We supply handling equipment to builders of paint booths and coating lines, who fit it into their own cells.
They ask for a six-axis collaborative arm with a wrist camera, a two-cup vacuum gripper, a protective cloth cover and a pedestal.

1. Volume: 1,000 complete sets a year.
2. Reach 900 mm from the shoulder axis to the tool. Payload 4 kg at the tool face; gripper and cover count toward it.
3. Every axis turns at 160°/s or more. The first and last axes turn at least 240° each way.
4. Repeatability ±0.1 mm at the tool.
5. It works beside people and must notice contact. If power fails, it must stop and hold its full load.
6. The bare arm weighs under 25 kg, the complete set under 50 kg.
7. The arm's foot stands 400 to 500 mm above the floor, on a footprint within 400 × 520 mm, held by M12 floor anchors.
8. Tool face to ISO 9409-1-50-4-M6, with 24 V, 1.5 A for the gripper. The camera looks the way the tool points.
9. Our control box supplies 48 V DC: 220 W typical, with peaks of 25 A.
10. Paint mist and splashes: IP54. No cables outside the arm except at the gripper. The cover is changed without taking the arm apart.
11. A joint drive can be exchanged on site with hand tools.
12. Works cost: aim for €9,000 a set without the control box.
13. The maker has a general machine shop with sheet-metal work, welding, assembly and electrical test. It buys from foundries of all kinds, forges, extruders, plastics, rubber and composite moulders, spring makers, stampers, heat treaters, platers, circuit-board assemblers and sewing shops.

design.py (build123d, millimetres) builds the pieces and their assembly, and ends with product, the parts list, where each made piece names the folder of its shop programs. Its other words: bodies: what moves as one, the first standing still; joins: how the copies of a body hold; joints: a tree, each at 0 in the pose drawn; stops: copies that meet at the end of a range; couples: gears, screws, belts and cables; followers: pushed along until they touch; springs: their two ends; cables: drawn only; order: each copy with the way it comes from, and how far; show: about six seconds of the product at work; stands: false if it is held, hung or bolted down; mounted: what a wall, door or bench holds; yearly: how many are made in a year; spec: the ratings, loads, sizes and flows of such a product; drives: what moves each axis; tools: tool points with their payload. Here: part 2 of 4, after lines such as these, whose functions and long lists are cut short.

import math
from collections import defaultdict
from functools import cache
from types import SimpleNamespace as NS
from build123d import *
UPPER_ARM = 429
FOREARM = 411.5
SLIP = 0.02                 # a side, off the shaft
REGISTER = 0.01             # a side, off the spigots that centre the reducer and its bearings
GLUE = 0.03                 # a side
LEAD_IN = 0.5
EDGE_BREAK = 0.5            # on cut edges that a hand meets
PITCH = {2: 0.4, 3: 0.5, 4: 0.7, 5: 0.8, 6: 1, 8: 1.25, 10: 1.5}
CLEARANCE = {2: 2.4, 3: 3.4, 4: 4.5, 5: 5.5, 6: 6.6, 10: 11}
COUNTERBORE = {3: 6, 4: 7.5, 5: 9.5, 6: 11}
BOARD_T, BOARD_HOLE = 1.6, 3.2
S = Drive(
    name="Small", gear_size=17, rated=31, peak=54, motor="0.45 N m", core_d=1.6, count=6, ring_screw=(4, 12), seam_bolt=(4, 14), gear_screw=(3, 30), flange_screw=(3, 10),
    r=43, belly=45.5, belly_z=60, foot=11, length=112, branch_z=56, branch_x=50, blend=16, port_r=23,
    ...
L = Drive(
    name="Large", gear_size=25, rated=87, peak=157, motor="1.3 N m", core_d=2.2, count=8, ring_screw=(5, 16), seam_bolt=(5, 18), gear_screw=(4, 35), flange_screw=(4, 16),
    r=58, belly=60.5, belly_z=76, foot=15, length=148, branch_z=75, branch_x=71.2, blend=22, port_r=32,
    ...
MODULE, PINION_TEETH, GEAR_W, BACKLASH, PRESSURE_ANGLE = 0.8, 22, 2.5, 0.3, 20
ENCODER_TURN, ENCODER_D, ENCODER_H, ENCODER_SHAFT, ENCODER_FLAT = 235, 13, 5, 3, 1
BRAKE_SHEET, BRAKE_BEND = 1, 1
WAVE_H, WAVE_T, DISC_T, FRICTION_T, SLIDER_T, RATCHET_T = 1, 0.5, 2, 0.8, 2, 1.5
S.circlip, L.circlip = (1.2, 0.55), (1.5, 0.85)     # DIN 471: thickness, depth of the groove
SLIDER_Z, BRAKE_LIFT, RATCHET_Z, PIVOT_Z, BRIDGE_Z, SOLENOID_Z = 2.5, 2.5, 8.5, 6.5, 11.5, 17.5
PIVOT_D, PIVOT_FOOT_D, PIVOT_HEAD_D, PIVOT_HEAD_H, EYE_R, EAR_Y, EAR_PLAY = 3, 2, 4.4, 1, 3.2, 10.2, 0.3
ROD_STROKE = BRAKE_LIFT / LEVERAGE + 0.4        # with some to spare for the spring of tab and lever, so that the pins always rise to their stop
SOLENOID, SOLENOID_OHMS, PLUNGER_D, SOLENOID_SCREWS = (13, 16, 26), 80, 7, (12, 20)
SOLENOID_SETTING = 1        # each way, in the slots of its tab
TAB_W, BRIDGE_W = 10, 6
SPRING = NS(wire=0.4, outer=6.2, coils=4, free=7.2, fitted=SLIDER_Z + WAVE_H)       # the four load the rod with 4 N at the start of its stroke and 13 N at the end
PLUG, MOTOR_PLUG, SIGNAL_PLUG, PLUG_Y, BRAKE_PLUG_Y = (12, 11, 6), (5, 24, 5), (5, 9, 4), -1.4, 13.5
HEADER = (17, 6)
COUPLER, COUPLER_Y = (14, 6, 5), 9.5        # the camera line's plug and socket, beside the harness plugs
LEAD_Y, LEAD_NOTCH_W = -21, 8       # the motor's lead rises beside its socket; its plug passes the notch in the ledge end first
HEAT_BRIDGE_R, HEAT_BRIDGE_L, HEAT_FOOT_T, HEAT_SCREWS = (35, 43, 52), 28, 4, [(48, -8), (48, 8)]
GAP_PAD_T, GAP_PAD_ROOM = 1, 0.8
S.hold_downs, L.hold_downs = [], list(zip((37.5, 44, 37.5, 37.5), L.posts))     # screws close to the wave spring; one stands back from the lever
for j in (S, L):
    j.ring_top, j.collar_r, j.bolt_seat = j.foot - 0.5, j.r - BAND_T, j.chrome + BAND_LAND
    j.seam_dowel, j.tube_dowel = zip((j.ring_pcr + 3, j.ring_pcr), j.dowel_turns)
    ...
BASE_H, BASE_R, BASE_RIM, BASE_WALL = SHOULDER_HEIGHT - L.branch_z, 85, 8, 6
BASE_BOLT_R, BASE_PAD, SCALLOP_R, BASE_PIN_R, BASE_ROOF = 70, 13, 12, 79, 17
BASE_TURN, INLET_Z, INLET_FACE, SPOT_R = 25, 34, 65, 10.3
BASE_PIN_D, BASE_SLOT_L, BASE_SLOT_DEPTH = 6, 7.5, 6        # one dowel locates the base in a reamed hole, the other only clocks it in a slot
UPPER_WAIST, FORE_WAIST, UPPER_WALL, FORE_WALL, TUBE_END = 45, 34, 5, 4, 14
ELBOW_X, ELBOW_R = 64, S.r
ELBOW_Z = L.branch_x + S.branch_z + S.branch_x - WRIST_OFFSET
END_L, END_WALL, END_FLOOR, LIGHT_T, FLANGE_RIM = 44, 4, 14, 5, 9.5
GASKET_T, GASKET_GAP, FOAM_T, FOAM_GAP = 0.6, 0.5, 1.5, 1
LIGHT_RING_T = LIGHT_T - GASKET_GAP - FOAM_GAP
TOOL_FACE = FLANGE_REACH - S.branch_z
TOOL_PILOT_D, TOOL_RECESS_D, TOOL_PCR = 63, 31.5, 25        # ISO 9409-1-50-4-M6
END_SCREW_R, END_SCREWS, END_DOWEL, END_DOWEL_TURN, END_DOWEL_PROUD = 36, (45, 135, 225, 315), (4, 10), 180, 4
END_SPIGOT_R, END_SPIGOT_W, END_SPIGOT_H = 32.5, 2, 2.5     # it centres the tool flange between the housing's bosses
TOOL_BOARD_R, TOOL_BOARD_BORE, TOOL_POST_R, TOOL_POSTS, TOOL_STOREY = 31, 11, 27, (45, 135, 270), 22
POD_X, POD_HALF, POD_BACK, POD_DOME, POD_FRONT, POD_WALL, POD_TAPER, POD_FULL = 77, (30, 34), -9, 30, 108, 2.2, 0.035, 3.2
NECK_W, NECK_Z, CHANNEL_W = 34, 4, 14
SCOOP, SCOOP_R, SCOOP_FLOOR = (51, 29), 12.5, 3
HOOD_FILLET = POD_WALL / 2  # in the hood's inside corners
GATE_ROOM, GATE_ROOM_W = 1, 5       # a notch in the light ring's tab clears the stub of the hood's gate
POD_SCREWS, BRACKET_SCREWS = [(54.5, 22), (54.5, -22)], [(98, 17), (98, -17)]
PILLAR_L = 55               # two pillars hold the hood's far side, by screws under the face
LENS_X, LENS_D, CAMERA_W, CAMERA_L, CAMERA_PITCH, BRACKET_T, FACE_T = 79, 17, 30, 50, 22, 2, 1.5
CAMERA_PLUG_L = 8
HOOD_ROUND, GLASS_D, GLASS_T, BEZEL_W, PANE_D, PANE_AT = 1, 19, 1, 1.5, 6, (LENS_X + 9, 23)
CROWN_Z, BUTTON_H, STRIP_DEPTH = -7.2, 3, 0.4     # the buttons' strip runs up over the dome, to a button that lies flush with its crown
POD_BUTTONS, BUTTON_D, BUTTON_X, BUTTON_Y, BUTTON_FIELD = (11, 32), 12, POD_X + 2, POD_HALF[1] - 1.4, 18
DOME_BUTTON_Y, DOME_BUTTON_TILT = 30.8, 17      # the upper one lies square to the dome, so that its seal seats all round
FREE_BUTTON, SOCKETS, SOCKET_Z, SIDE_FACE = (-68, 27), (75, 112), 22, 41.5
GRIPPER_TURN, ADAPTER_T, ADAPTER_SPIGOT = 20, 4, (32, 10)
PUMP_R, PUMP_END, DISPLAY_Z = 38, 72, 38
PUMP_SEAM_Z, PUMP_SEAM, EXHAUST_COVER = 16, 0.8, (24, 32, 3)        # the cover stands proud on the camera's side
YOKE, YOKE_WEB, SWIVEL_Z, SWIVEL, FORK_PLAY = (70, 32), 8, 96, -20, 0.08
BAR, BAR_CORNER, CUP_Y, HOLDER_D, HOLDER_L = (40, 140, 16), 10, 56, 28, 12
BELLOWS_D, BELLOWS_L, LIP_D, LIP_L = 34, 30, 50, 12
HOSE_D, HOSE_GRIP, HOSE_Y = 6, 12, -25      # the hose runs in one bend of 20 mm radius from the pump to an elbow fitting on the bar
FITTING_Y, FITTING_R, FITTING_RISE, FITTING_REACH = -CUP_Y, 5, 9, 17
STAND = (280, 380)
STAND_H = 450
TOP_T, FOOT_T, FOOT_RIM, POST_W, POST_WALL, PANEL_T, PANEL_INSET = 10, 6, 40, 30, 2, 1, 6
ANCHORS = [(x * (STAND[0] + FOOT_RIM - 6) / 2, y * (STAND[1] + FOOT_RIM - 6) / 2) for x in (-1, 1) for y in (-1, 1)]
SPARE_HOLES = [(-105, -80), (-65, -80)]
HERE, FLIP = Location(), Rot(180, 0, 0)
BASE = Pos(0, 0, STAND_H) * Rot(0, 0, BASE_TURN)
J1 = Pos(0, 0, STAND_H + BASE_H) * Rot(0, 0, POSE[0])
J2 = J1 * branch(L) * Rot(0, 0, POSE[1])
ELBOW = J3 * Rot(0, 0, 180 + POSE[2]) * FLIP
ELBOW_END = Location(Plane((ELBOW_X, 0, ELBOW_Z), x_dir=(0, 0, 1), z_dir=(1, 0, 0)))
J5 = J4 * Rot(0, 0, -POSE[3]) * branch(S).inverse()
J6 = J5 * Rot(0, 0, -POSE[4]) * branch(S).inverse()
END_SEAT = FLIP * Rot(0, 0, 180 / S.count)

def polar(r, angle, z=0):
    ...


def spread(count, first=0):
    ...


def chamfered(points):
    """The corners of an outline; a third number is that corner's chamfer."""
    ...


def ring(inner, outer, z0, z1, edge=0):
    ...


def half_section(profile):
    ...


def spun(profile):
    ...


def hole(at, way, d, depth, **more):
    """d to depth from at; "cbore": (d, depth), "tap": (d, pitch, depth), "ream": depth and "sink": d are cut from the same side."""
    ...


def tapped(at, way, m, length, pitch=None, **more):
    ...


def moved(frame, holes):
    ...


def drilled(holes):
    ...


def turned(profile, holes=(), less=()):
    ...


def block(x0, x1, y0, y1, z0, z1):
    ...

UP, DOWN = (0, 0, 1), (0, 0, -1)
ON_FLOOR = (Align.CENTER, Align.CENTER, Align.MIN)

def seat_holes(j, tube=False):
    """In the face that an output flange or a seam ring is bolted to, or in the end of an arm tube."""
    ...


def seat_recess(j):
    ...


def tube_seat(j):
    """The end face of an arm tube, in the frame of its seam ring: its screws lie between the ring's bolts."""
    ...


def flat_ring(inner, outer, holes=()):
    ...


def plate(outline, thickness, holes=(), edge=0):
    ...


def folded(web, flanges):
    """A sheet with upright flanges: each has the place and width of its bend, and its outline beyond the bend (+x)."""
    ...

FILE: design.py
def preload_plate_sheet(j):
    out, ear_y, tab_x = BRAKE_SHEET + BRAKE_BEND, EAR_Y + BRAKE_SHEET + EAR_PLAY - BRAKE_BEND, j.rod_x - SOLENOID[0] / 2 + BRAKE_BEND
    with BuildSketch() as web:
        Circle(j.disc_r + 1.5)
        with Locations((j.pivot_x - EYE_R, 0)):
            Rectangle(20, 2 * ear_y - 2, align=(Align.MIN, Align.CENTER))
            Rectangle(2 * EYE_R, 2 * ear_y, align=(Align.MIN, Align.CENTER))
        with Locations((tab_x + 1.2, 0)):
            Rectangle(20, TAB_W + 3, align=(Align.MAX, Align.CENTER), mode=Mode.SUBTRACT)
            Rectangle(1.2, TAB_W, align=(Align.MAX, Align.CENTER))
        with PolarLocations(j.post_r / 2, len(j.posts), j.posts[0] - j.brake_turn):
            SlotCenterToCenter(j.post_r, 8)
        with Locations([polar(r, a - j.brake_turn) for r, a in [(j.post_r, post) for post in j.posts] + j.hold_downs]):
            Circle(CLEARANCE[3] / 2, mode=Mode.SUBTRACT)
        Circle(j.pin_r + SPRING.outer / 2 + 0.6, mode=Mode.SUBTRACT)
    with BuildSketch() as ear:
        Rectangle(PIVOT_Z - out, 2 * EYE_R, align=(Align.MIN, Align.CENTER))
        with Locations((PIVOT_Z - out, 0)):
            Circle(EYE_R)
            Circle(PIVOT_D / 2 + 0.05, mode=Mode.SUBTRACT)
    with BuildSketch() as tab:
        Rectangle(SOLENOID_Z + SOLENOID[2] - out, TAB_W, align=(Align.MIN, Align.CENTER))
        with Locations([(SOLENOID_Z + z - out, 0) for z in SOLENOID_SCREWS]):
            SlotCenterToCenter(2 * SOLENOID_SETTING, 2.2, mode=Mode.SUBTRACT)
    return web.sketch, [(Pos(tab_x, 0) * Rot(0, 0, 180), TAB_W, tab.sketch)] + [(Pos(j.pivot_x, s * ear_y) * Rot(0, 0, s * 90), 2 * EYE_R, ear.sketch) for s in (1, -1)]


def make_preload_plate(j):
    return folded(*preload_plate_sheet(j))


def brake_lever_sheet(j):
    """It lies on its back, the solenoid's rod at the origin: a bridge with two arms, and a tail that passes round the solenoid's tab to two ears."""
    top, reach, ear_y = BRIDGE_Z - BRAKE_SHEET - BRAKE_BEND, j.rod_x - j.pivot_x, EAR_Y - BRAKE_BEND
    eye, nose, flanges = top - PIVOT_Z, top - SLIDER_Z - SLIDER_T - 2, []
    with BuildSketch() as web:
        Rectangle(BRIDGE_W, 2 * (j.arm_y - BRAKE_BEND))
        Rectangle(reach, 2 * ear_y - 1, align=(Align.MIN, Align.CENTER))
        with Locations((reach, 0)):
            Rectangle(2 * EYE_R, 2 * ear_y)
        with Locations(((SOLENOID[0] + BRAKE_SHEET) / 2, 0)):
            Rectangle(BRAKE_SHEET + 1.6, TAB_W + 1.2, mode=Mode.SUBTRACT)
    with BuildSketch() as ear:
        Rectangle(eye, 2 * EYE_R, align=(Align.MIN, Align.CENTER))
        with Locations((eye, 0)):
            RectangleRounded(2 * eye, 2 * EYE_R, 2)
            Circle(PIVOT_FOOT_D / 2 + 0.05, mode=Mode.SUBTRACT)
    for s in (1, -1):
        heel, tip = -s * BRIDGE_W / 2, -s * j.rod_x
        with BuildSketch() as arm:
            Rectangle(2, BRIDGE_W, align=(Align.MIN, Align.CENTER))
            with Locations((0.6, (heel + tip) / 2)):
                Rectangle(2.9, abs(tip - heel), align=(Align.MIN, Align.CENTER))
            with Locations(((nose + 2.6) / 2, tip)):
                SlotCenterToCenter(nose - 2.6, 4)
        flanges += [(Pos(0, s * (j.arm_y - BRAKE_BEND)) * Rot(0, 0, s * 90), BRIDGE_W, arm.sketch), (Pos(reach, s * ear_y) * Rot(0, 0, s * 90), 2 * EYE_R, ear.sketch)]
    return web.sketch, flanges


def make_brake_lever(j):
    return folded(*brake_lever_sheet(j))


def make_solenoid():
    bore = PLUNGER_D / 2 + 0.05
    with BuildPart() as solenoid:
        Box(*SOLENOID, align=ON_FLOOR)
        fillet(solenoid.edges().filter_by(Axis.Y), 1)
        add(spun([(0, 0), (1.05, 0), (1.05, 3), (bore, 3), (bore, SOLENOID[2] - 1), (0, SOLENOID[2] - 1)]), mode=Mode.SUBTRACT)
        with BuildSketch(Plane.YZ.offset(-SOLENOID[0] / 2)):
            with Locations([(0, z) for z in SOLENOID_SCREWS]):
                Circle(1)
        extrude(amount=2.9, mode=Mode.SUBTRACT)
    return solenoid.part


def make_solenoid_rod():
    tip, top = BRIDGE_Z - SOLENOID_Z, SOLENOID[2] - 1 - ROD_STROKE
    return turned([(0, tip), (0.4, tip), (1, tip + 0.6), (1, 3), (PLUNGER_D / 2, 3), (PLUNGER_D / 2, top), (0, top)])


# ---------------------------------------------------------------- boards of a drive
def drive_board_outline(j, level):
    bore = j.board_bore if level == 2 else MODULE * (j.tube_teeth / 2 + 1) + 0.4        # the lower two lift off over the tube gear
    aside = (bore - j.board_bore) * (level == 0 and j is S)         # this bore stands off the axis, to leave room for the sensor
    with BuildSketch() as board:
        Circle(j.board_r)
        with Locations(polar(-aside, j.sensor_at[1])):
            Circle(bore, mode=Mode.SUBTRACT)
        with Locations([polar(j.post_r, a) for a in j.posts]):
            Circle(BOARD_HOLE / 2, mode=Mode.SUBTRACT)
        with Locations((j.riser_x + 6, 0)):
            RectangleRounded(22, 16, 2, mode=Mode.SUBTRACT)        # the harness rises here
        with Locations(Rot(0, 0, j.brake_turn) * Pos(j.rod_x - 2, 0)):
            RectangleRounded(SOLENOID[0] + 5.6, SOLENOID[1] + 1.6 + 2 * aside, 1, mode=Mode.SUBTRACT)
        if level == 2:
            with Locations(polar(j.encoder_r, ENCODER_TURN)):
                Circle(ENCODER_SHAFT / 2 + 0.5, mode=Mode.SUBTRACT)
        if level < 2:
            with PolarLocations(math.hypot(j.socket_r, LEAD_Y) + 10, 1, j.lead_turn + 1):
                SlotCenterToCenter(20, LEAD_NOTCH_W, mode=Mode.SUBTRACT)       # motor lead
        if level == 0 and j is L:
            with PolarLocations(HEAT_BRIDGE_R[0] + 14, 1, j.socket_turn):
                RectangleRounded(30, -2 * LEAD_Y, 2, mode=Mode.SUBTRACT)       # heat bridge
    return board.sketch


def make_encoder_board(j):
    return plate(drive_board_outline(j, 0), BOARD_T)


def make_driver_board(j):
    return plate(drive_board_outline(j, 1), BOARD_T)


def make_control_board(j):
    return plate(drive_board_outline(j, 2), BOARD_T)


HEAT_BRIDGE_H = L.boards[1] - L.ledge - GAP_PAD_ROOM


def heat_bridge_section():
    inner, outer, toe = HEAT_BRIDGE_R
    return [(inner, 0), (toe, 0), (toe, HEAT_FOOT_T), (outer, HEAT_FOOT_T), (outer, HEAT_BRIDGE_H), (inner, HEAT_BRIDGE_H)]


def heat_bridge_holes():
    return [hole((x, y, HEAT_FOOT_T), DOWN, CLEARANCE[3], HEAT_FOOT_T + 1) for x, y in HEAT_SCREWS]


def make_heat_bridge():
    with BuildPart() as bridge:
        extrude(half_section(heat_bridge_section()), HEAT_BRIDGE_L / 2, both=True)
        add(drilled(heat_bridge_holes()), mode=Mode.SUBTRACT)
    return bridge.part


def make_gap_pad():
    with BuildPart() as pad:
        Box(HEAT_BRIDGE_R[1] - HEAT_BRIDGE_R[0], HEAT_BRIDGE_L, GAP_PAD_T, align=(Align.MIN, Align.CENTER, Align.MIN))
    return pad.part


def make_plug(size):
    # The soldered socket and its latched plug as one body
    with BuildPart() as plug:
        Box(*size, align=ON_FLOOR)
        with Locations((0, size[1] / 2, size[2])):
            Box(size[0], 2, 2, mode=Mode.SUBTRACT)                  # key
    return plug.part


def coupler_at(j, side):
    return j.riser_x / 2, PLUG_Y + side * COUPLER_Y


def make_stacking_header(j):
    # Both halves as one body on the lower board
    with BuildPart() as header:
        Box(*HEADER, j.storey, align=ON_FLOOR)
    return header.part


# ---------------------------------------------------------------- base, tubes and elbow
BASE_BOLTS = spread(4, 45)


def scallops(grow, floor):
    with BuildPart() as cutter:
        with BuildSketch(Plane.XY.offset(floor)):
            with PolarLocations(BASE_BOLT_R + 15, 4, 45):
                SlotCenterToCenter(30, 2 * (SCALLOP_R - 1.5 + grow))
        extrude(amount=BASE_H, taper=-1.5)
    return cutter.part


def base_cone(stock=0):
    return [(0, -stock), (BASE_R + 0.05 * stock, -stock), (BASE_R - 0.05 * BASE_RIM, BASE_RIM), (L.r - 0.4, BASE_H - 3), (L.r - 0.55 - 0.05 * stock, BASE_H + stock), (0, BASE_H + stock)]


def base_skin(stock=0):
    with BuildPart() as skin:
        revolve(half_section(base_cone(stock)), Axis.Z)
        add(scallops(0, BASE_PAD + 1.1), mode=Mode.SUBTRACT)
    return skin.part


def base_room():
    roof = BASE_H - BASE_ROOF
    with BuildPart() as room:
        revolve(half_section([(0, -5), (BASE_PIN_R - 5.5, -5), (BASE_PIN_R - 6.5, BASE_PAD + 4), (L.r, roof), (L.hub_r - 1, roof), (L.hub_r - 2, BASE_H + 5), (0, BASE_H + 5)]), Axis.Z)
        add(scallops(BASE_WALL - 1, -6), mode=Mode.SUBTRACT)
        with BuildSketch(Plane.XY.offset(-6)):
            with Locations((0, INLET_FACE + 13)):
                RectangleRounded(36, 40, 4)
        extrude(amount=BASE_H, taper=-1.5, mode=Mode.SUBTRACT)
    return room.part


def base_holes():
    sunk = BASE_R - INLET_FACE
    return (moved(Pos(0, 0, BASE_H), seat_holes(L)) + [hole(polar(BASE_BOLT_R, a), UP, CLEARANCE[10], BASE_PAD + 1) for a in BASE_BOLTS]
            + [hole((BASE_PIN_R, 0, 0), UP, BASE_PIN_D, 10, ream=8)] + [tapped((0, BASE_R, INLET_Z), (0, -1, 0), 20, sunk + 13, 1.5, cbore=(28, sunk))])


def make_base():
    with BuildPart() as base:
        add(base_skin())
        add([base_room(), Pos(0, 0, BASE_H) * spun(seat_recess(L))], mode=Mode.SUBTRACT)
        with Locations([polar(BASE_BOLT_R, a, BASE_PAD) for a in BASE_BOLTS]):
            Cylinder(SPOT_R, 2, align=ON_FLOOR, mode=Mode.SUBTRACT)      # spot faces for the washers
        with BuildSketch():
            with Locations((-BASE_PIN_R, 0)):
                SlotOverall(BASE_SLOT_L, BASE_PIN_D)
        extrude(amount=BASE_SLOT_DEPTH, mode=Mode.SUBTRACT)
        add(drilled(base_holes()), mode=Mode.SUBTRACT)
    return base.part


def make_base_socket():
    return turned([(0, -12), (10, -12, 1), (10, 0), (13, 0), (13, 4, 0.5), (11.5, 4), (11.5, 12), (13, 12, 0.5), (13, 30, 0.5), (11, 30), (11, 44), (8.5, 54), (0, 54)])


UPPER_TUBE = NS(j=L, length=UPPER_ARM - 2 * L.branch_x, waist=UPPER_WAIST, wall=UPPER_WALL)
FORE_TUBE = NS(j=S, length=FOREARM - ELBOW_X - S.branch_x, waist=FORE_WAIST, wall=FORE_WALL)


def waisted(end, waist, length):
    """A solid of revolution: the outline of one end, an arc through the waist, and the same end again."""
    end = chamfered(end)
    with BuildPart() as body:
        with BuildSketch(Plane.XZ):
            with BuildLine():
                Polyline([(r, length - z) for r, z in end[::-1]] + end)
                ThreePointArc(end[-1], (waist, length / 2), (end[-1][0], length - end[-1][1]))
            make_face()
        revolve(axis=Axis.Z)
    return body.part


def tube_room(t, prints=0):
    j = t.j
    return waisted([(0, -prints), (j.hub_r, -prints), (j.hub_r, j.foot + TUBE_END), (j.r - t.wall - 3.5, j.foot + TUBE_END + 7)], t.waist - t.wall, t.length)


def tube_ends(t):
    return HERE, Pos(0, 0, t.length) * FLIP


def tube_holes(t):
    return [h for end in tube_ends(t) for h in moved(end * tube_seat(t.j), seat_holes(t.j, tube=True))]


def make_link_tube(t):
    j = t.j
    with BuildPart() as tube:
        add(waisted([(0, j.foot), (j.r, j.foot)], t.waist, t.length))
        add([tube_room(t), *(end * tube_seat(j) * spun(seat_recess(j)) for end in tube_ends(t))], mode=Mode.SUBTRACT)
        add(drilled(tube_holes(t)), mode=Mode.SUBTRACT)
    return tube.part


def elbow_body(radii):
    """A quarter bend through evenly spaced round sections."""
    with BuildPart() as body:
        for k, r in enumerate(radii):
            t = k / (len(radii) - 1)
            turn, out = t * math.pi / 2, ELBOW_X + (ELBOW_Z - ELBOW_X) * t * t * (3 - 2 * t)
            with BuildSketch(Plane((ELBOW_X - out * math.cos(turn), 0, out * math.sin(turn)), x_dir=(math.cos(turn), 0, -math.sin(turn)), z_dir=(math.sin(turn), 0, math.cos(turn)))):
                Circle(r)
        loft()
    return body.part


ELBOW_OUTSIDE = (L.r, 57.2, 55.6, 53.4, 51, 48.5, 46.2, 44.3, ELBOW_R)
ELBOW_INSIDE = (38, 39, 42, 44, 44, 40, 33, 29, 27)


def elbow_holes():
    return moved(FLIP, seat_holes(L)) + moved(ELBOW_END, seat_holes(S))


def make_elbow():
    with BuildPart() as elbow:
        add(elbow_body(ELBOW_OUTSIDE))
        add([FLIP * spun(seat_recess(L)), ELBOW_END * spun(seat_recess(S))], mode=Mode.SUBTRACT)
        add(elbow_body(ELBOW_INSIDE), mode=Mode.SUBTRACT)
        add(drilled(elbow_holes()), mode=Mode.SUBTRACT)
    return elbow.part


# ---------------------------------------------------------------- end module and camera
END_DRAFT = 0.02


def pod_section(z, inset=0.0, size=(1, 1)):
    a, b = (h * f - inset for h, f in zip(POD_HALF, size))
    reach = lambda t: (abs(math.cos(t)) ** POD_FULL + abs(math.sin(t)) ** POD_FULL) ** (-1 / POD_FULL)
    points = [(POD_X + a * reach(t) * math.cos(t), b * reach(t) * math.sin(t), z) for t in map(math.radians, spread(24, 180))]
    return Wire(Edge.make_spline([Vector(p) for p in points], periodic=True, parameters=list(range(25))))


def pod_dome(inset, to):
    crown, rise = POD_BACK + inset, POD_DOME - inset
    rows = [(crown + rise * (1 - math.cos(a)), (math.sin(a), math.sin(a) ** 0.7)) for a in map(math.radians, (16, 26, 38, 50, 62, 76, 90))]
    rows += [(crown + rise + k * 9, (1, 1)) for k in (1, 2, 3, 4)]
    dome = Solid.make_loft([pod_section(z, 0, [f * (1 - (inset + END_DRAFT * (END_L - z)) / h) for f, h in zip(size, POD_HALF)]) for z, size in rows])
    return dome.split(Plane.XY.offset(to), Keep.BOTTOM)


def button_strip():
    with BuildPart() as strip:
        with BuildSketch(Plane.XY.offset(POD_BUTTONS[0])):
            with Locations((BUTTON_X, POD_HALF[1] / 2)):
                SlotCenterToCenter(POD_HALF[1], BUTTON_FIELD, 90)
        extrude(amount=POD_BACK - POD_BUTTONS[0])
        add(pod_dome(STRIP_DEPTH, END_L), mode=Mode.SUBTRACT)
    return strip.part


def end_skin(stock=0):
    top = END_L + stock
    with BuildPart() as skin:
        with BuildSketch(Plane.XY.offset(top)):
            with Locations((S.r + 2, 0)):
                Rectangle(26, NECK_W + 8)
            with Locations((S.r + 0.3, NECK_W / 2 + 4.5), (S.r + 0.3, -NECK_W / 2 - 4.5)):
                Circle(5.5 - END_DRAFT * stock, mode=Mode.SUBTRACT)
        extrude(amount=NECK_Z - top, taper=1.15)
        revolve(half_section([(0, -stock), (S.r - END_DRAFT * (top - 15), -stock), (S.r + END_DRAFT * (stock + 15), top), (0, top)]).rotate(Axis.Z, 180), Axis.Z)
        add(pod_dome(0, top))
        add(button_strip(), mode=Mode.SUBTRACT)
    return skin.part


def end_room():
    top, r = END_L + 4, S.r - END_WALL
    with BuildPart() as room:
        revolve(half_section([(0, -4), (S.port_r - 1.5, -4), (S.port_r - 1, END_FLOOR), (r - 0.6, END_FLOOR), (r + 0.4, top), (0, top)]), Axis.Z)
        add(pod_dome(END_WALL - 0.5, top))
        with BuildSketch(Plane.XY.offset(END_FLOOR + 4)):
            with Locations((S.r + 2, 0)):
                Rectangle(26, CHANNEL_W)
        extrude(amount=top - END_FLOOR - 4, taper=-2)
        with BuildSketch(Plane.XY.offset(top)):
            with Locations([Rot(0, 0, a) * Pos(END_SCREW_R + 4, 0) for a in (*END_SCREWS, END_DOWEL_TURN)]):
                SlotCenterToCenter(8, 8)
            with Locations([Pos(x, y) * Rot(0, 0, math.degrees(math.atan2(y, x - POD_X))) * Pos(5, 0) for x, y in POD_SCREWS + BRACKET_SCREWS]):
                SlotCenterToCenter(10, 7)
        extrude(amount=POD_BACK - top, taper=-1.5, mode=Mode.SUBTRACT)
        add(block(S.r, 3 * S.r, -S.r, S.r, POD_BACK, 0), mode=Mode.SUBTRACT)        # the crown is thick enough for its button's thread
    return room.part


def side_place(angle, z):
    return Location(Plane(polar(SIDE_FACE, angle, z), x_dir=UP, z_dir=polar(1, angle)))


SIDEWAYS = Location(Plane((0, 0, 0), x_dir=UP, z_dir=(0, 1, 0)))
BUTTONS = [Pos(BUTTON_X, DOME_BUTTON_Y, POD_BUTTONS[0]) * Rot(-DOME_BUTTON_TILT, 0, 0) * SIDEWAYS, Pos(BUTTON_X, BUTTON_Y, POD_BUTTONS[1]) * SIDEWAYS,
           Pos(BUTTON_X, 0, CROWN_Z + BUTTON_H) * FLIP, side_place(*FREE_BUTTON)]
TOOL_SOCKETS = [side_place(a, SOCKET_Z) for a in SOCKETS]


def end_housing_holes():
    return (moved(END_SEAT, seat_holes(S)) + [tapped(polar(END_SCREW_R, a, END_L), DOWN, 4, 12) for a in END_SCREWS]
            + [hole(polar(END_SCREW_R, END_DOWEL_TURN, END_L), DOWN, END_DOWEL[0], 8, ream=END_DOWEL[1] - END_DOWEL_PROUD)]
            + [tapped((x, y, END_L), DOWN, 3, 8) for x, y in POD_SCREWS + BRACKET_SCREWS] + [tapped(polar(TOOL_POST_R, a, END_FLOOR), DOWN, 3, 7) for a in TOOL_POSTS]
            + [h for place in BUTTONS for h in moved(place, [tapped((0, 0, 4), DOWN, BUTTON_D, 12, 0.75, cbore=(16, 4))])]
            + [h for place in TOOL_SOCKETS for h in moved(place, [tapped((0, 0, 2), DOWN, 8, 8, 0.5, cbore=(13, 2))])])


def make_end_housing():
    with BuildPart() as housing:
        add(end_skin())
        add([end_room(), END_SEAT * spun(seat_recess(S)), spun(ring(0, END_SPIGOT_R, END_L - END_SPIGOT_H - 0.5, END_L))], mode=Mode.SUBTRACT)
        with BuildSketch(Plane(BUTTONS[1])):
            with Locations(((POD_BUTTONS[0] - POD_BUTTONS[1]) / 2, 0)):
                SlotCenterToCenter(POD_BUTTONS[1] - POD_BUTTONS[0], BUTTON_FIELD)
        extrude(amount=3, mode=Mode.SUBTRACT)
        add(drilled(end_housing_holes()), mode=Mode.SUBTRACT)
    return housing.part


LIGHT_BORE = S.r - 2.5


def light_ring_outline():
    with BuildSketch() as outline:
        Circle(S.r + 0.2)
        Rectangle(POD_X - POD_HALF[0] - 0.3, CHANNEL_W + 6, align=(Align.MIN, Align.CENTER))        # lid of the cable channel
        with Locations((POD_X - POD_HALF[0], 0)):
            Rectangle(2 * GATE_ROOM, GATE_ROOM_W, mode=Mode.SUBTRACT)
        Circle(LIGHT_BORE + 0.1, mode=Mode.SUBTRACT)
    return outline.sketch


def make_light_ring():
    with BuildPart() as light:
        extrude(light_ring_outline(), LIGHT_RING_T, taper=1)
    return light.part


def light_gasket_outline():
    return flat_ring(LIGHT_BORE + 0.1, S.r)


def make_light_gasket():
    return plate(light_gasket_outline(), FOAM_T)

def tool_flange_profile():
    step, pilot, recess = END_L + LIGHT_T, TOOL_PILOT_D / 2, TOOL_RECESS_D / 2
    inner, outer, foot = END_SPIGOT_R - END_SPIGOT_W, END_SPIGOT_R - REGISTER, END_L - END_SPIGOT_H
    return [(0, END_L), (inner, END_L), (inner, foot, 0.3), (outer, foot, LEAD_IN), (outer, END_L), (LIGHT_BORE, END_L, LEAD_IN), (LIGHT_BORE, step), (S.r, step), (S.r, END_L + FLANGE_RIM, 2.5),
            (pilot, END_L + FLANGE_RIM), (pilot, TOOL_FACE, LEAD_IN), (recess, TOOL_FACE, LEAD_IN), (recess, TOOL_FACE - 6), (0, TOOL_FACE - 6)]


TOOL_BOLTS, LIGHT_WINDOWS, WINDOW_W, WINDOW_H, WINDOW_FROM = spread(4, 45), spread(8, 22.5), 7, 3.5, 29.5
LED_R, MIRROR_W = 27.8, 2


def tool_flange_holes():
    """The tool's threads are blind, so that the module stays shut without a tool."""
    return ([hole(polar(END_SCREW_R, a, END_L + FLANGE_RIM), DOWN, CLEARANCE[4], 10, cbore=(COUNTERBORE[4], 4)) for a in END_SCREWS]
            + [hole(polar(END_SCREW_R, END_DOWEL_TURN, END_L), UP, END_DOWEL[0], END_DOWEL_PROUD + 2, ream=END_DOWEL_PROUD + 0.5)]
            + [tapped(polar(TOOL_PCR, a, TOOL_FACE), DOWN, 6, 8.5) for a in TOOL_BOLTS] + [hole((TOOL_PCR, 0, TOOL_FACE), DOWN, 6, 7.5, ream=6)])


def light_mirror():
    """A vee at a window's inner end, whose flank throws the light of the LED below it outward."""
    end = spun([(0, 0), (WINDOW_H, 0), (0, WINDOW_H)])
    with BuildPart() as vee:
        extrude(half_section([(-WINDOW_H, 0), (WINDOW_H, 0), (0, WINDOW_H)]), MIRROR_W / 2, both=True)
        add([Pos(0, s * MIRROR_W / 2) * end for s in (1, -1)])
    return vee.part


def make_tool_flange():
    with BuildPart() as flange:
        revolve(half_section(tool_flange_profile()), Axis.Z)
        for width, depth in ((WINDOW_W, WINDOW_H), (2 * WINDOW_W, -END_SPIGOT_H)):
            with BuildSketch(Plane.XY.offset(END_L)):
                with PolarLocations(WINDOW_FROM + 10 + 2 * min(depth, 0), len(LIGHT_WINDOWS), LIGHT_WINDOWS[0]):
                    RectangleRounded(20, width, 2.5)
            extrude(amount=depth, mode=Mode.SUBTRACT)
        add([Rot(0, 0, a) * Pos(WINDOW_FROM, 0, END_L) * light_mirror() for a in LIGHT_WINDOWS], mode=Mode.SUBTRACT)
        add(drilled(tool_flange_holes()), mode=Mode.SUBTRACT)
    return flange.part


def pod_scoop(inset, floor):
    far, r = POD_FRONT + 5, lambda z: SCOOP_R + inset + END_DRAFT * (z - END_L)
    with BuildPart() as scoop:
        revolve(half_section([(0, floor), (r(floor), floor), (r(far), far), (0, far)]).rotate(Axis.Z, 180), Axis.Z)
        fillet(scoop.edges().filter_by(GeomType.CIRCLE).sort_by(Axis.Z)[0], HOOD_FILLET)
    return scoop.part


def pod_nose(inset, z0, z1, floor=END_L + SCOOP_FLOOR, flare=0.0):
    """The camera's hood, or with inset its inside; two scoops lead to the screws."""
    with BuildPart() as nose:
        loft([Face(pod_section(z, inset + POD_TAPER * (z - END_L) - flare * (z - z0))) for z in (z0, z1)])
        add([Pos(SCOOP[0], s * SCOOP[1]) * pod_scoop(inset, floor) for s in (1, -1)], mode=Mode.SUBTRACT)
    return nose.part


HOOD_RIM, PILLAR_TOP = END_L + GASKET_GAP, END_L + BRACKET_T + PILLAR_L


def hood_room(top):
    """It is rounded where the scoops meet the wall."""
    with BuildPart() as room:
        add(pod_nose(POD_WALL, HOOD_RIM, top, 0))
        fillet([e for e in room.edges() if abs((e @ 0).Z - (e @ 1).Z) > POD_WALL and abs(e.center().Y) > POD_WALL], HOOD_FILLET)
    return room.part


def hood_hollows():
    """What the core forms, and what the cavity forms: the room with its window, and the face's rebate with two counterbores."""
    seat, floor = POD_FRONT - FACE_T, PILLAR_TOP + POD_WALL
    bosses = [Pos(x, y) * spun([(0, PILLAR_TOP), (4.5, PILLAR_TOP), (4.7, seat), (0, seat)]) for x, y in BRACKET_SCREWS]
    pins = [Pos(x, y) * spun(ring(0, CLEARANCE[3] / 2, *z)) for spots, z in ((POD_SCREWS, (HOOD_RIM, END_L + SCOOP_FLOOR)), (BRACKET_SCREWS, (PILLAR_TOP, floor))) for x, y in spots]
    heads = [Pos(x, y) * spun([(0, floor), (3, floor), (3.1, seat), (0, seat)]) for x, y in BRACKET_SCREWS]
    return [hood_room(seat - 2) - bosses, pod_nose(POD_WALL + 1.8, seat - 2, seat, 0) - bosses, *pins], [pod_nose(1.5, seat, POD_FRONT, 0, 0.06), *heads]


def hood_skin():
    with BuildPart() as skin:
        add(pod_nose(0, HOOD_RIM, POD_FRONT))
        fillet(skin.faces().sort_by(Axis.Z)[-1].edges(), HOOD_ROUND)
    return skin.part


def make_camera_hood():
    room, rebate = hood_hollows()
    with BuildPart() as hood:
        add(hood_skin())
        add(room + rebate, mode=Mode.SUBTRACT)
    return hood.part


def end_gasket_outline():
    """One sheet under light ring and hood; it closes the cable channel between them."""
    outside, inside = (Pos(0, 0, -HOOD_RIM) * pod_nose(inset, HOOD_RIM, POD_FRONT, floor).faces().sort_by(Axis.Z)[0] for inset, floor in ((0, END_L + SCOOP_FLOOR), (POD_WALL + 0.8, 0)))
    with BuildSketch() as outline:
        add([outside, light_ring_outline()])
        with Locations((POD_X - POD_HALF[0], 0)):
            Rectangle(4, CHANNEL_W + 6)
        add(inside, mode=Mode.SUBTRACT)
        with Locations(POD_SCREWS):
            Circle(CLEARANCE[3] / 2, mode=Mode.SUBTRACT)
    return outline.sketch


def make_end_gasket():
    # The hood's screws squeeze it by a sixth
    return plate(end_gasket_outline(), GASKET_T)


def make_camera_face():
    bezel = GLASS_D / 2 + 2 * GLUE
    with BuildPart() as face:
        add(pod_nose(1.65, POD_FRONT - FACE_T, POD_FRONT, 0))
        add(Pos(LENS_X, 0, POD_FRONT) * spun([(bezel, 0), (bezel + BEZEL_W, 0), (bezel + BEZEL_W, GLASS_T, 0.4), (bezel, GLASS_T)]))
        with Locations((LENS_X, 0, POD_FRONT)):
            Hole(LENS_D / 2 + 0.3)
        with Locations((*PANE_AT, POD_FRONT)):
            Hole(PANE_D / 2 + 2 * GLUE)         # for a dark pane
    return face.part


def make_pane(d, thickness):
    return turned(ring(0, d / 2, 0, thickness))


CAMERA_SCREWS = [(LENS_X + s * CAMERA_PITCH / 2, s * CAMERA_PITCH / 2) for s in (1, -1)]


def camera_bracket_outline():
    with BuildSketch() as outline:
        with Locations((LENS_X + 3, 0)):
            RectangleRounded(39, 42, 4)
        with Locations(BRACKET_SCREWS + CAMERA_SCREWS):
            Circle(CLEARANCE[3] / 2, mode=Mode.SUBTRACT)
        with Locations((LENS_X, 0)):
            Circle(8, mode=Mode.SUBTRACT)
    return outline.sketch


def make_camera_bracket():
    return plate(camera_bracket_outline(), BRACKET_T)


def make_camera():
    front = POD_FRONT - END_L - BRACKET_T - 0.5
    with BuildPart() as camera:
        with BuildSketch():
            with Locations((LENS_X, 0)):
                RectangleRounded(CAMERA_W, CAMERA_W, 3)
        extrude(amount=CAMERA_L)
        with BuildSketch():         # its socket with the camera line's latched plug
            with Locations((LENS_X, 0)):
                Rectangle(COUPLER[2], COUPLER[1])
        extrude(amount=-CAMERA_PLUG_L)
        add(Pos(LENS_X, 0) * spun([(0, CAMERA_L), (LENS_D / 2, CAMERA_L), (LENS_D / 2, front), (LENS_D / 2 - 1.5, front), (3, front - 2), (0, front - 1.5)]))
        add(drilled([hole((x, y, z), way, 3, 6) for x, y in CAMERA_SCREWS for z, way in ((0, UP), (CAMERA_L, DOWN))]), mode=Mode.SUBTRACT)
    return camera.part


def light_board_outline():
    return flat_ring(LENS_D / 2 + 0.5, 21, [((x - LENS_X, y), BOARD_HOLE) for x, y in CAMERA_SCREWS])


def make_light_board():
    return plate(light_board_outline(), BOARD_T)


def tool_board_outline():
    return flat_ring(TOOL_BOARD_BORE, TOOL_BOARD_R, [(polar(TOOL_POST_R, a), BOARD_HOLE) for a in TOOL_POSTS])


def make_tool_board():
    return plate(tool_board_outline(), BOARD_T)


def make_button():
    r = BUTTON_D / 2
    return turned([(0, -12), (r - 2, -12), (r - 2, -7), (r, -7), (r, 0), (r + 1.7, 0), (r + 1.7, 1.6), (r - 0.5, 2.6), (r - 1.3, 2.6), (r - 1.3, 1.6), (r - 1.7, 1.6), (r - 1.7, BUTTON_H, 0.4), (0, BUTTON_H)])


SOCKET_THREAD, PLUG_NUT_END, PLUG_END = (3, 8), 11, 38      # M8, IEC 61076-2-104: heights from the socket's seat


def make_tool_socket():
    with BuildPart() as socket:
        revolve(half_section([(0, -9), (3, -9), (3, -5.5), (4, -5.5), (4, SOCKET_THREAD[1], 0.6), (0, SOCKET_THREAD[1])]), Axis.Z)
        with BuildSketch():
            RegularPolygon(5.5, 6, major_radius=False)
        extrude(amount=SOCKET_THREAD[0])
    return socket.part


def make_knurled_cap(top):
    start, end = SOCKET_THREAD
    with BuildPart() as cap:
        revolve(half_section([(0, end + 0.5), (4, end + 0.5), (4, start), (5, start), (5, top, LEAD_IN), (0, top)]), Axis.Z)
        with BuildSketch(Plane.XY.offset(start + 2)):
            with PolarLocations(5.2, 20):
                Circle(0.45)
        extrude(amount=top, mode=Mode.SUBTRACT)
    return cap.part


def make_tool_plug():
    relief = [p for z in range(PLUG_END - 9, PLUG_END, 3) for p in ((3.2, z), (3.2, z + 1), (3.8, z + 1), (3.8, z + 3))]
    return turned([(0, PLUG_NUT_END), (4.7, PLUG_NUT_END, 0.4), (4.7, PLUG_END - 9, 0.8), *relief, (0, PLUG_END)])


# ---------------------------------------------------------------- vacuum gripper
PUMP_SCREWS, YOKE_SCREWS = (90, 180, 270), [(x, y) for x in (-12, 12) for y in (-9, 9)]
PUMP_SCREW_Z, ADAPTER_SEAT = ADAPTER_T + ADAPTER_SPIGOT[1] / 2, 5


def adapter_profile():
    pilot, (r, h) = TOOL_RECESS_D / 2 - SLIP, ADAPTER_SPIGOT
    return [(0, -4), (pilot, -4, LEAD_IN), (pilot, 0), (PUMP_R - 2, 0, LEAD_IN), (PUMP_R - 2, ADAPTER_T), (r - SLIP, ADAPTER_T), (r - SLIP, ADAPTER_T + h, LEAD_IN), (0, ADAPTER_T + h)]


def adapter_holes():
    top = ADAPTER_T + ADAPTER_SPIGOT[1]
    return ([hole(polar(TOOL_PCR, a, top), DOWN, CLEARANCE[6], top + 0.5, cbore=(COUNTERBORE[6], top - ADAPTER_SEAT)) for a in TOOL_BOLTS] + [hole((TOOL_PCR, 0, 0), UP, 6.1, 4.5)]
            + [tapped(polar(ADAPTER_SPIGOT[0], a, PUMP_SCREW_Z), polar(-1, a), 4, 9.5) for a in PUMP_SCREWS])


def make_adapter():
    return turned(adapter_profile(), adapter_holes())


PUMP_FLAT = PUMP_R - 6


def make_pump():
    r, h = ADAPTER_SPIGOT
    with BuildPart() as pump:
        with BuildSketch(Plane.XZ):
            with BuildLine():
                side = Spline((PUMP_R - 0.5, ADAPTER_T), (PUMP_R + 0.5, 25), (PUMP_R - 1, 52), (PUMP_R - 6, PUMP_END))
                Polyline(side @ 1, (0, PUMP_END), (0, ADAPTER_T + h + 0.5), (r, ADAPTER_T + h + 0.5), (r, ADAPTER_T), side @ 0)
            make_face()
        revolve(axis=Axis.Z)
        add(block(-PUMP_R, PUMP_R, -2 * PUMP_R, -PUMP_FLAT, DISPLAY_Z - 20, DISPLAY_Z + 20), mode=Mode.SUBTRACT)
        revolve(half_section(ring(PUMP_R - PUMP_SEAM, PUMP_R + 1, PUMP_SEAM_Z, PUMP_SEAM_Z + PUMP_SEAM)), Axis.Z, mode=Mode.SUBTRACT)
        with BuildSketch(Plane.YZ.offset(PUMP_FLAT)):
            with Locations((0, DISPLAY_Z - 1)):
                RectangleRounded(*EXHAUST_COVER[:2], 3)
        extrude(amount=PUMP_R + EXHAUST_COVER[2] - PUMP_FLAT)
        add([block(PUMP_R - 3, 2 * PUMP_R, -10, 10, z, z + 2).rotate(Axis.Z, a) for z in range(26, 48, 5) for a in (0, 180)], mode=Mode.SUBTRACT)     # exhaust
        add(Pos(0, HOSE_Y) * spun(ring(0, HOSE_D / 2, PUMP_END - HOSE_GRIP, PUMP_END)), mode=Mode.SUBTRACT)      # push-in vacuum port
        add(drilled([hole(polar(PUMP_R + 1, a - GRIPPER_TURN, PUMP_SCREW_Z), polar(-1, a - GRIPPER_TURN), CLEARANCE[4], 8, cbore=(COUNTERBORE[4], 5)) for a in PUMP_SCREWS]
                    + [hole((x, y, PUMP_END), DOWN, 4, 10) for x, y in YOKE_SCREWS]), mode=Mode.SUBTRACT)
    return pump.part


def make_pump_panel():
    """The bezel round the display, with three keys."""
    with BuildPart() as panel:
        with BuildSketch():
            RectangleRounded(40, 38, 4)
            with Locations((0, -1)):
                RectangleRounded(35, 21, 2, mode=Mode.SUBTRACT)
        extrude(amount=3)
        with Locations([(x, 14.5, 3) for x in (-11, 0, 11)]):
            Cylinder(3, 1, align=ON_FLOOR)
    return panel.part


def yoke_holes():
    return [hole((x, y, YOKE_WEB), DOWN, CLEARANCE[4], YOKE_WEB + 0.5, cbore=(COUNTERBORE[4], 4)) for x, y in YOKE_SCREWS] + [
        hole((s * YOKE[0] / 2, 0, SWIVEL_Z - PUMP_END), (-s, 0, 0), CLEARANCE[6], (YOKE[0] - BAR[0]) / 2 + 0.5, cbore=(COUNTERBORE[6], 4)) for s in (1, -1)]


def make_yoke():
    axis = SWIVEL_Z - PUMP_END
    with BuildPart() as yoke:
        with BuildSketch(Plane.YZ):
            Rectangle(YOKE[1], axis, align=(Align.CENTER, Align.MIN))
            with Locations((0, axis)):
                Circle(YOKE[1] / 2)
        extrude(amount=YOKE[0] / 2, both=True)
        with Locations((0, 0, YOKE_WEB)):
            Box(BAR[0] + FORK_PLAY, 2 * YOKE[1], 2 * axis, align=ON_FLOOR, mode=Mode.SUBTRACT)
        add(drilled(yoke_holes()), mode=Mode.SUBTRACT)
    return yoke.part


def cup_bar_holes():
    x, y, z = (size / 2 for size in BAR)
    return ([hole((0, s * y, 0), (0, -s, 0), 6.8, y + 1, tap=(8, PITCH[8], 9)) for s in (1, -1)] + [tapped((s * x, 0, 0), (-s, 0, 0), 6, 11) for s in (1, -1)]
            + [tapped((0, s * CUP_Y, z), DOWN, 10, 6.5, 1) for s in (1, -1)] + [tapped((0, FITTING_Y, -z), UP, 5, 6)])


def make_cup_bar():
    with BuildPart() as bar:
        Box(*BAR)
        fillet(bar.edges().filter_by(Axis.Z), BAR_CORNER)
        add(drilled(cup_bar_holes()), mode=Mode.SUBTRACT)
    return bar.part


def make_bar_plug():
    with BuildPart() as plug:
        revolve(half_section(ring(0, 4, -6, 0, 0.6)), Axis.Z)
        with BuildSketch():
            RegularPolygon(2, 6, major_radius=False)
        extrude(amount=-3, mode=Mode.SUBTRACT)
    return plug.part


def make_hose_fitting():
    arm = Pos(0, 0, FITTING_RISE) * Rot(90, 0, 0)
    with BuildPart() as fitting:
        revolve(half_section([(0, -4), (2.5, -4), (2.5, 0), (4, 0), (4, FITTING_RISE), (0, FITTING_RISE)]), Axis.Z)
        add(arm * spun(ring(0, FITTING_R, -FITTING_R, FITTING_REACH, 0.8)))
        add([spun(ring(0, 1.3, -4, FITTING_RISE)), arm * spun(ring(0, 2, -2, FITTING_REACH)), arm * spun(ring(0, HOSE_D / 2, FITTING_REACH - HOSE_GRIP, FITTING_REACH))], mode=Mode.SUBTRACT)
    return fitting.part


def make_cup_fitting():
    return turned([(3, -4.5), (5, -4.5), (5, 0), (HOLDER_D / 2, 0, 1), (HOLDER_D / 2, HOLDER_L, 1), (3, HOLDER_L)])


def make_bellows():
    r, folds = BELLOWS_D / 2, 3
    wave = [(r - 4.5 * (k % 2 == 0), BELLOWS_L * k / (2 * folds)) for k in range(2 * folds + 1)]
    with BuildPart() as bellows:
        with BuildSketch(Plane.XZ):
            with BuildLine():
                for k in range(0, 2 * folds, 2):
                    ThreePointArc(*wave[k:k + 3])
                Polyline([wave[-1]] + [(x - 2.5, z) for x, z in wave[::-1]] + [wave[0]])
            make_face()
        revolve(axis=Axis.Z)
    return bellows.part


def make_cup_lip():
    r, neck = LIP_D / 2, BELLOWS_D / 2 - 3
    with BuildPart() as lip:
        with BuildSketch(Plane.XZ):
            with BuildLine():
                back = ThreePointArc((neck, 3), (r - 4, 6.5), (r, LIP_L))
                Polyline(back @ 1, (r - 1.5, LIP_L), (neck - 5, 5), (neck - 5, 0), (neck, 0), back @ 0)
            make_face()
        revolve(axis=Axis.Z)
    return lip.part


# ---------------------------------------------------------------- pedestal
POST_L = STAND_H - TOP_T - FOOT_T
POST_AT = [size / 2 - 2 - POST_W / 2 for size in STAND]
RAIL_L = [2 * at - POST_W for at in POST_AT]
VENT_D, VENTS = 6.5, [(x * POST_AT[0], y * POST_AT[1]) for x in (-1, 1) for y in (-1, 1)]     # each post breathes through the foot plate in welding and coating


def top_plate_outline():
    with BuildSketch() as outline:
        RectangleRounded(*STAND, 4)
    return outline.sketch


def top_plate_holes():
    return ([tapped(polar(BASE_BOLT_R, a + BASE_TURN, TOP_T), DOWN, 10, TOP_T + 3.5) for a in BASE_BOLTS] + [tapped((x, y, TOP_T), DOWN, 8, TOP_T + 3) for x, y in SPARE_HOLES]
            + [hole(polar(s * BASE_PIN_R, BASE_TURN, TOP_T), DOWN, BASE_PIN_D, TOP_T + 2.5, ream=TOP_T + 1) for s in (1, -1)])


def make_top_plate():
    return plate(top_plate_outline(), TOP_T, top_plate_holes(), EDGE_BREAK)


def foot_plate_outline(vented=False):
    with BuildSketch() as outline:
        RectangleRounded(STAND[0] + 2 * FOOT_RIM, STAND[1] + 2 * FOOT_RIM, 15)
        RectangleRounded(STAND[0] - 3 * POST_W, STAND[1] - 3 * POST_W, 20, mode=Mode.SUBTRACT)
        with Locations(ANCHORS):
            Circle(7, mode=Mode.SUBTRACT)       # M12 floor anchors
        if vented:
            with Locations(VENTS):
                Circle(VENT_D / 2, mode=Mode.SUBTRACT)
    return outline.sketch


def make_foot_plate():
    return plate(foot_plate_outline(), FOOT_T, [hole((x, y, FOOT_T), DOWN, VENT_D, FOOT_T + 1) for x, y in VENTS], EDGE_BREAK)


def make_box_tube(length):
    with BuildPart() as tube:
        with BuildSketch():
            RectangleRounded(POST_W, POST_W, 2 * POST_WALL)
            RectangleRounded(POST_W - 2 * POST_WALL, POST_W - 2 * POST_WALL, POST_WALL, mode=Mode.SUBTRACT)
        extrude(amount=length)
    return tube.part


def panel_outline(width):
    with BuildSketch() as outline:
        Rectangle(width, POST_L - POST_W)
    return outline.sketch


def make_panel(width):
    return plate(panel_outline(width), PANEL_T)


# ---------------------------------------------------------------- jacket
# The jacket has one limp sleeve for each link, sewn from flat front and back panels and closed along its outer seam by hook-and-loop tape.
# At each joint one sleeve ends in an elastic cuff, on which the next sleeve's hem turns
# The panels are drawn as they hang on the arm, without what is turned in at seams and hems
CLOTH = 0.6
SEAM_ALLOWANCE, HEM_ALLOWANCE, CLOSURE_LAP, TAPE_T = 10, 20, 20, 0.8
CUFF_GRIP = 2       # length over which a cuff lies on the arm
EASE = 4.6          # cloth over the housings
SNUG, DOME_ROOM = 1.2, 4    # the wrist sleeve is taken in to its housing where the camera's dome sweeps past
DRAPE = 26          # width over which the cloth bridges from one bulge to the next
CREASE = 3          # the cloth stays this far from the neighbouring link's plane
SLEEVE_GAP = 0.4    # each side of a seam
RAYS = 56
ARM_SEAM = 2        # the seams of J2, J3 and J4 lie in one plane, this far past the faces of J2 and J3
SEAM = 3            # those of J1, J5 and J6 lie this far up the seam ring
PAD_D, COLLAR_CORD, COLLAR_R, COLLAR_Z = 18, 8, BASE_R + 3, 10
BAND_Z, BAND_ARC = (-2.5, 15), 290          # the band round the end module, open at the camera's neck
CUFF_Z = 13.9       # the base cuff's hem above the mounting face
CUFF_HOLE = hole((0, BASE_R + 15, INLET_Z - BASE_H), (0, -1, 0), 28, 45)
CORNER_GLIDE = 70
MOUTH = {1: 65, 2: 68, 3: 68, 4: 49, 5: 49.5, 6: 48}        # radius of the hem round each axis
JOINT_SEAMS = (SEAM, -ARM_SEAM, -ARM_SEAM, S.branch_z - ELBOW_Z + ARM_SEAM, SEAM, SEAM)     # where the hems meet, along each drive
CROSS_SEAMS = {"upper arm": (33, 49), "forearm": (35,)}     # the rows at which the long sleeves are pieced
SLEEVES = {
    "base": NS(frame=BASE * Pos(0, 0, BASE_H), rows=13, hems=[(0, COLLAR_R), (0, MOUTH[1])]),
    "shoulder": NS(frame=J1, rows=33, tuck=(0, L), corner=(L.branch_x - ARM_SEAM, SEAM), hems=[(0, MOUTH[1]), (L.branch_z, MOUTH[2])]),
    "upper arm": NS(frame=J2, rows=83, tuck=(0, L), plane=-ARM_SEAM, middle=L.branch_z + ARM_SEAM, hems=[(0, MOUTH[2]), (UPPER_ARM, MOUTH[3])]),
    "forearm": NS(frame=ELBOW, rows=71, tuck=(FOREARM, S), plane=ARM_SEAM, middle=ELBOW_Z - ARM_SEAM, hems=[(0, MOUTH[3]), (FOREARM, MOUTH[4])]),
    "wrist": NS(frame=J5, rows=29, tuck=(0, S), corner=(S.branch_x + S.branch_z - ELBOW_Z + ARM_SEAM, SEAM), hems=[(0, MOUTH[5]), (S.branch_z, MOUTH[4])]),
    "hood": NS(frame=J6, rows=33, tuck=(0, S), corner=(S.branch_x + SEAM, SEAM), hems=[(0, MOUTH[6]), (S.branch_z, MOUTH[5])]),
}


def barrel_under(j, x=0, way=1):
    return [((x, 0, -20), (x, 0, j.length), j.belly, j.belly - 0.5, j.cap_round + 2), ((x, 0, j.branch_z), (x + way * (j.branch_x + 30), 0, j.branch_z), j.r, j.r, 25)]


# What each sleeve lies over, and where its slack hangs: from, to, radii at both ends, edge radius
UNDER_CLOTH = {
    "base": [((0, 0, -BASE_H - 10), (0, 0, 10), BASE_R + 7, L.r - 2, 2)],
    "shoulder": barrel_under(L),
    "upper arm": barrel_under(L) + barrel_under(L, UPPER_ARM, -1) + [((0, 0, L.branch_z), (UPPER_ARM, 0, L.branch_z), UPPER_WAIST + 3, UPPER_WAIST + 3, 40)],
    "forearm": barrel_under(S, FOREARM, -1) + [((-5, 0, -20), (18, 0, 52), L.r, 52, 20), ((-30, 0, 42), (ELBOW_X + 40, 0, ELBOW_Z + 2), 52, ELBOW_R, 40)],
    "wrist": barrel_under(S),
    "hood": barrel_under(S),
}
SLACK = {
    "upper arm": [((-80, 2, 78), (0, 2, 78), 46, 46, 40), ((40, -4, 84), (260, -16, 96), 64, 68, 50), ((190, -15, 95), (430, -8, 88), 67, 64, 50), ((440, 1, 64), (512, 1, 64), 46, 42, 38)],
    "forearm": [((6, 30, 39), (6, 88, 39), 36, 28, 26), ((-25, -22, 56), (170, -34, 68), 48, 48, 44), ((130, -27, 70), (400, -22, 66), 47, 44, 42),
                ((ELBOW_X, 0, ELBOW_Z), (220, 6, ELBOW_Z), ELBOW_R, 35, 20), ((220, 6, ELBOW_Z), (FOREARM, 0, ELBOW_Z), 35, S.r, 20)],
    "wrist": [((8, 20, 40), (14, 76, 34), 36, 28, 26), ((2, 0, 70), (2, -72, 74), 40, 40, 36)],
    "hood": [((-10, 12, 80), (-25, 27, 138), 38, 32, 26), ((-15, 18, 60), (-50, 54, 96), 34, 26, 22)],
}
# Folds: row and angle round the sleeve at each end, height, width. They recur, lower, on the far side
FOLDS = {
    "hood": [(19, 340, 10, 320, 17, 24), (9, 320, 5, 265, 15, 18), (5, 5, 9, -40, 9, 18), (19, 5, 13, -5, 8, 20), (15, 25, 8, 45, 10, 16),
        (12, 5, 14, -20, 6, 16), (20, 290, 12, 250, 10, 12), (21, 320, 19, 295, 6, 14)],
    "wrist": [(0, 40, 3, -50, 12, 14), (0, 45, 7, -65, 9, 12), (6, 70, 7, -45, 9, 13), (7, 355, 11, 310, 8, 14), (19, 285, 16, 330, 6, 18),
        (13, 355, 16, 330, 7, 16), (0, 290, 20, 275, 10, 12)],
    "forearm": [(20, 120, 26, 230, 15, 20), (29, 150, 30, 210, 8, 16), (16, 165, 10, 250, 11, 15), (8, 90, 15, 185, 10, 14), (2, 105, 0, 220, 10, 12),
        (0, 180, 2, 255, 7, 11), (16, 285, 4, 270, 7, 14), (38, 285, 23, 250, 8, 20), (54, 270, 42, 270, 7, 14), (70, 320, 50, 255, 16, 18),
        (34, 240, 26, 230, 7, 16)],
    "upper arm": [(77, 0, 76, 60, 10, 12), (75, 0, 73, 75, 10, 11), (72, 15, 70, 85, 11, 12), (70, 30, 66, 30, 7, 16), (67, 60, 66, -5, 7, 13),
        (65, 40, 59, 75, 12, 22), (64, 115, 64, 85, 6, 10), (57, 70, 53, -15, 13, 20), (54, 140, 56, 65, 7, 10), (51, 140, 51, -25, 9, 12),
        (49, 130, 46, 60, 9, 16), (46, 60, 49, -5, 8, 18), (38, 140, 42, 5, 15, 22), (42, 140, 42, 65, 7, 12), (36, 90, 28, 140, 9, 14),
        (36, 90, 30, 20, 9, 24), (28, 120, 22, 20, 12, 20), (24, 150, 17, 30, 14, 17), (0, 175, 9, 30, 16, 14), (19, 60, 19, 5, 9, 13),
        (14, 40, 16, 15, 6, 16), (62, 30, 60, -15, 6, 18)],
    "shoulder": [(22, 340, 29, 220, 12, 17), (22, 315, 9, 255, 8, 12), (23, 295, 13, 225, 8, 11), (28, 345, 32, 265, 7, 14), (19, 5, 24, 30, 4, 14)],
    "base": [(12, 270, 6, 240, 6, 10), (12, 240, 8, 185, 5, 10), (5, 255, 3, 200, 5, 8), (11, 295, 5, 270, 4, 9), (11, 338, 4, 295, 8, 9), (6, 338, 2, 295, 7, 8), (3, 310, 3, 250, 6, 7)],
}


def blend_min(a, b, width):
    h = max(width - abs(a - b), 0) / width
    return min(a, b) - h * h * width / 4


def crease(s):
    """The line or strip (x from, x to, z) between two links that a sleeve is drawn in to."""
    return (s.corner[0], *s.corner) if hasattr(s, "corner") else (s.hems[0][1] + 4, s.hems[1][0] - s.hems[1][1] - 4, s.plane)


@cache
def bulges(name, slack):
    rows = [(Vector(a), Vector(b), *rest) for a, b, *rest in UNDER_CLOTH[name] + SLACK.get(name, []) * slack]
    return [(*((a + b) / 2), *(b - a).normalized(), (b - a).length / 2, *rest) for a, b, *rest in rows]


@cache
def station(name, row):
    """A section of a sleeve: its middle (x, z), and the way (x, z) from there to the outer seam."""
    s = SLEEVES[name]
    t = row / (s.rows - 1)
    if name == "base":
        return 0, CUFF_Z - BASE_H + t * (BASE_H - CUFF_Z + SEAM - SLEEVE_GAP), -1, 0
    a, b, z = crease(s)
    if a == b:
        x, turn, reach = a - SLEEVE_GAP, 90 * t, a * (1 + 0.25 * math.sin(math.pi * t))
    else:
        f = min(t, 1 - t) * (b - a + 4 * CORNER_GLIDE) / (3 * CORNER_GLIDE)
        run, turn = CORNER_GLIDE * (f ** 3 if f < 1 else 3 * f - 2), 90 * math.sin(min(f, 1) * math.pi / 2)
        x, turn, reach = (a + run, turn, s.middle + 5) if t <= 0.5 else (b - run, 180 - turn, s.middle + 5)
    u, w = -math.cos(math.radians(turn)), math.sin(math.radians(turn))
    return x + reach * u, z + SLEEVE_GAP + reach * w, u, w


def on_ray(name, row, k, r):
    x, z, u, w = station(name, row)
    c, s = math.cos(math.tau * k / RAYS), math.sin(math.tau * k / RAYS)
    return x + r * u * c, r * s, z + r * w * c


def dome_distance(x, y, z):
    """From the path of the camera's dome round J5; on the side away from the tool (+y) the slack stays."""
    across = POD_BACK + POD_DOME + S.branch_z - math.hypot(x, y)
    return math.hypot(max(across, 0), z - POD_X + S.branch_x) - POD_DOME + max(y - 20, 0)


def cloth_radius(name, row, k, lift=0.0, slack=True):
    """How far from a section's middle the draped cloth lies, where a fold lifts it by lift."""
    r = 0
    for _ in range(60):
        (x, y, z), gap, each = on_ray(name, row, k, r), 1e3, []
        for cx, cy, cz, ux, uy, uz, half, ra, rb, edge in bulges(name, slack):
            px, py, pz = x - cx, y - cy, z - cz
            along = px * ux + py * uy + pz * uz
            u = math.sqrt(abs(px * px + py * py + pz * pz - along * along)) - ra - (rb - ra) * min(max(along / half + 1, 0), 2) / 2 + edge
            v = abs(along) - half + edge
            each.append(min(max(u, v), 0) + math.hypot(max(u, 0), max(v, 0)) - edge)
            gap = blend_min(gap, each[-1], DRAPE if slack else 1)
        step = EASE + lift - gap
        if name == "wrist":
            step = blend_min(step, max(dome_distance(x, y, z) - DOME_ROOM, SNUG - blend_min(*each[:2], min(max(x / 2, 1), DRAPE))), 2)
        if name != "base":
            a, b, plane = crease(SLEEVES[name])
            step = blend_min(step, math.hypot(x - min(max(x, a), b), z - plane) - CREASE, 4)
            pad, j = SLEEVES[name].tuck
            step = blend_min(step, j.length + (ELBOW_Z - S.branch_z) * bool(pad) + EASE - z + max(math.hypot(x - pad, y) - PAD_D, 0) ** 2 / 16, 2)
        r += step
        if abs(step) < 0.005:
            break
    return r
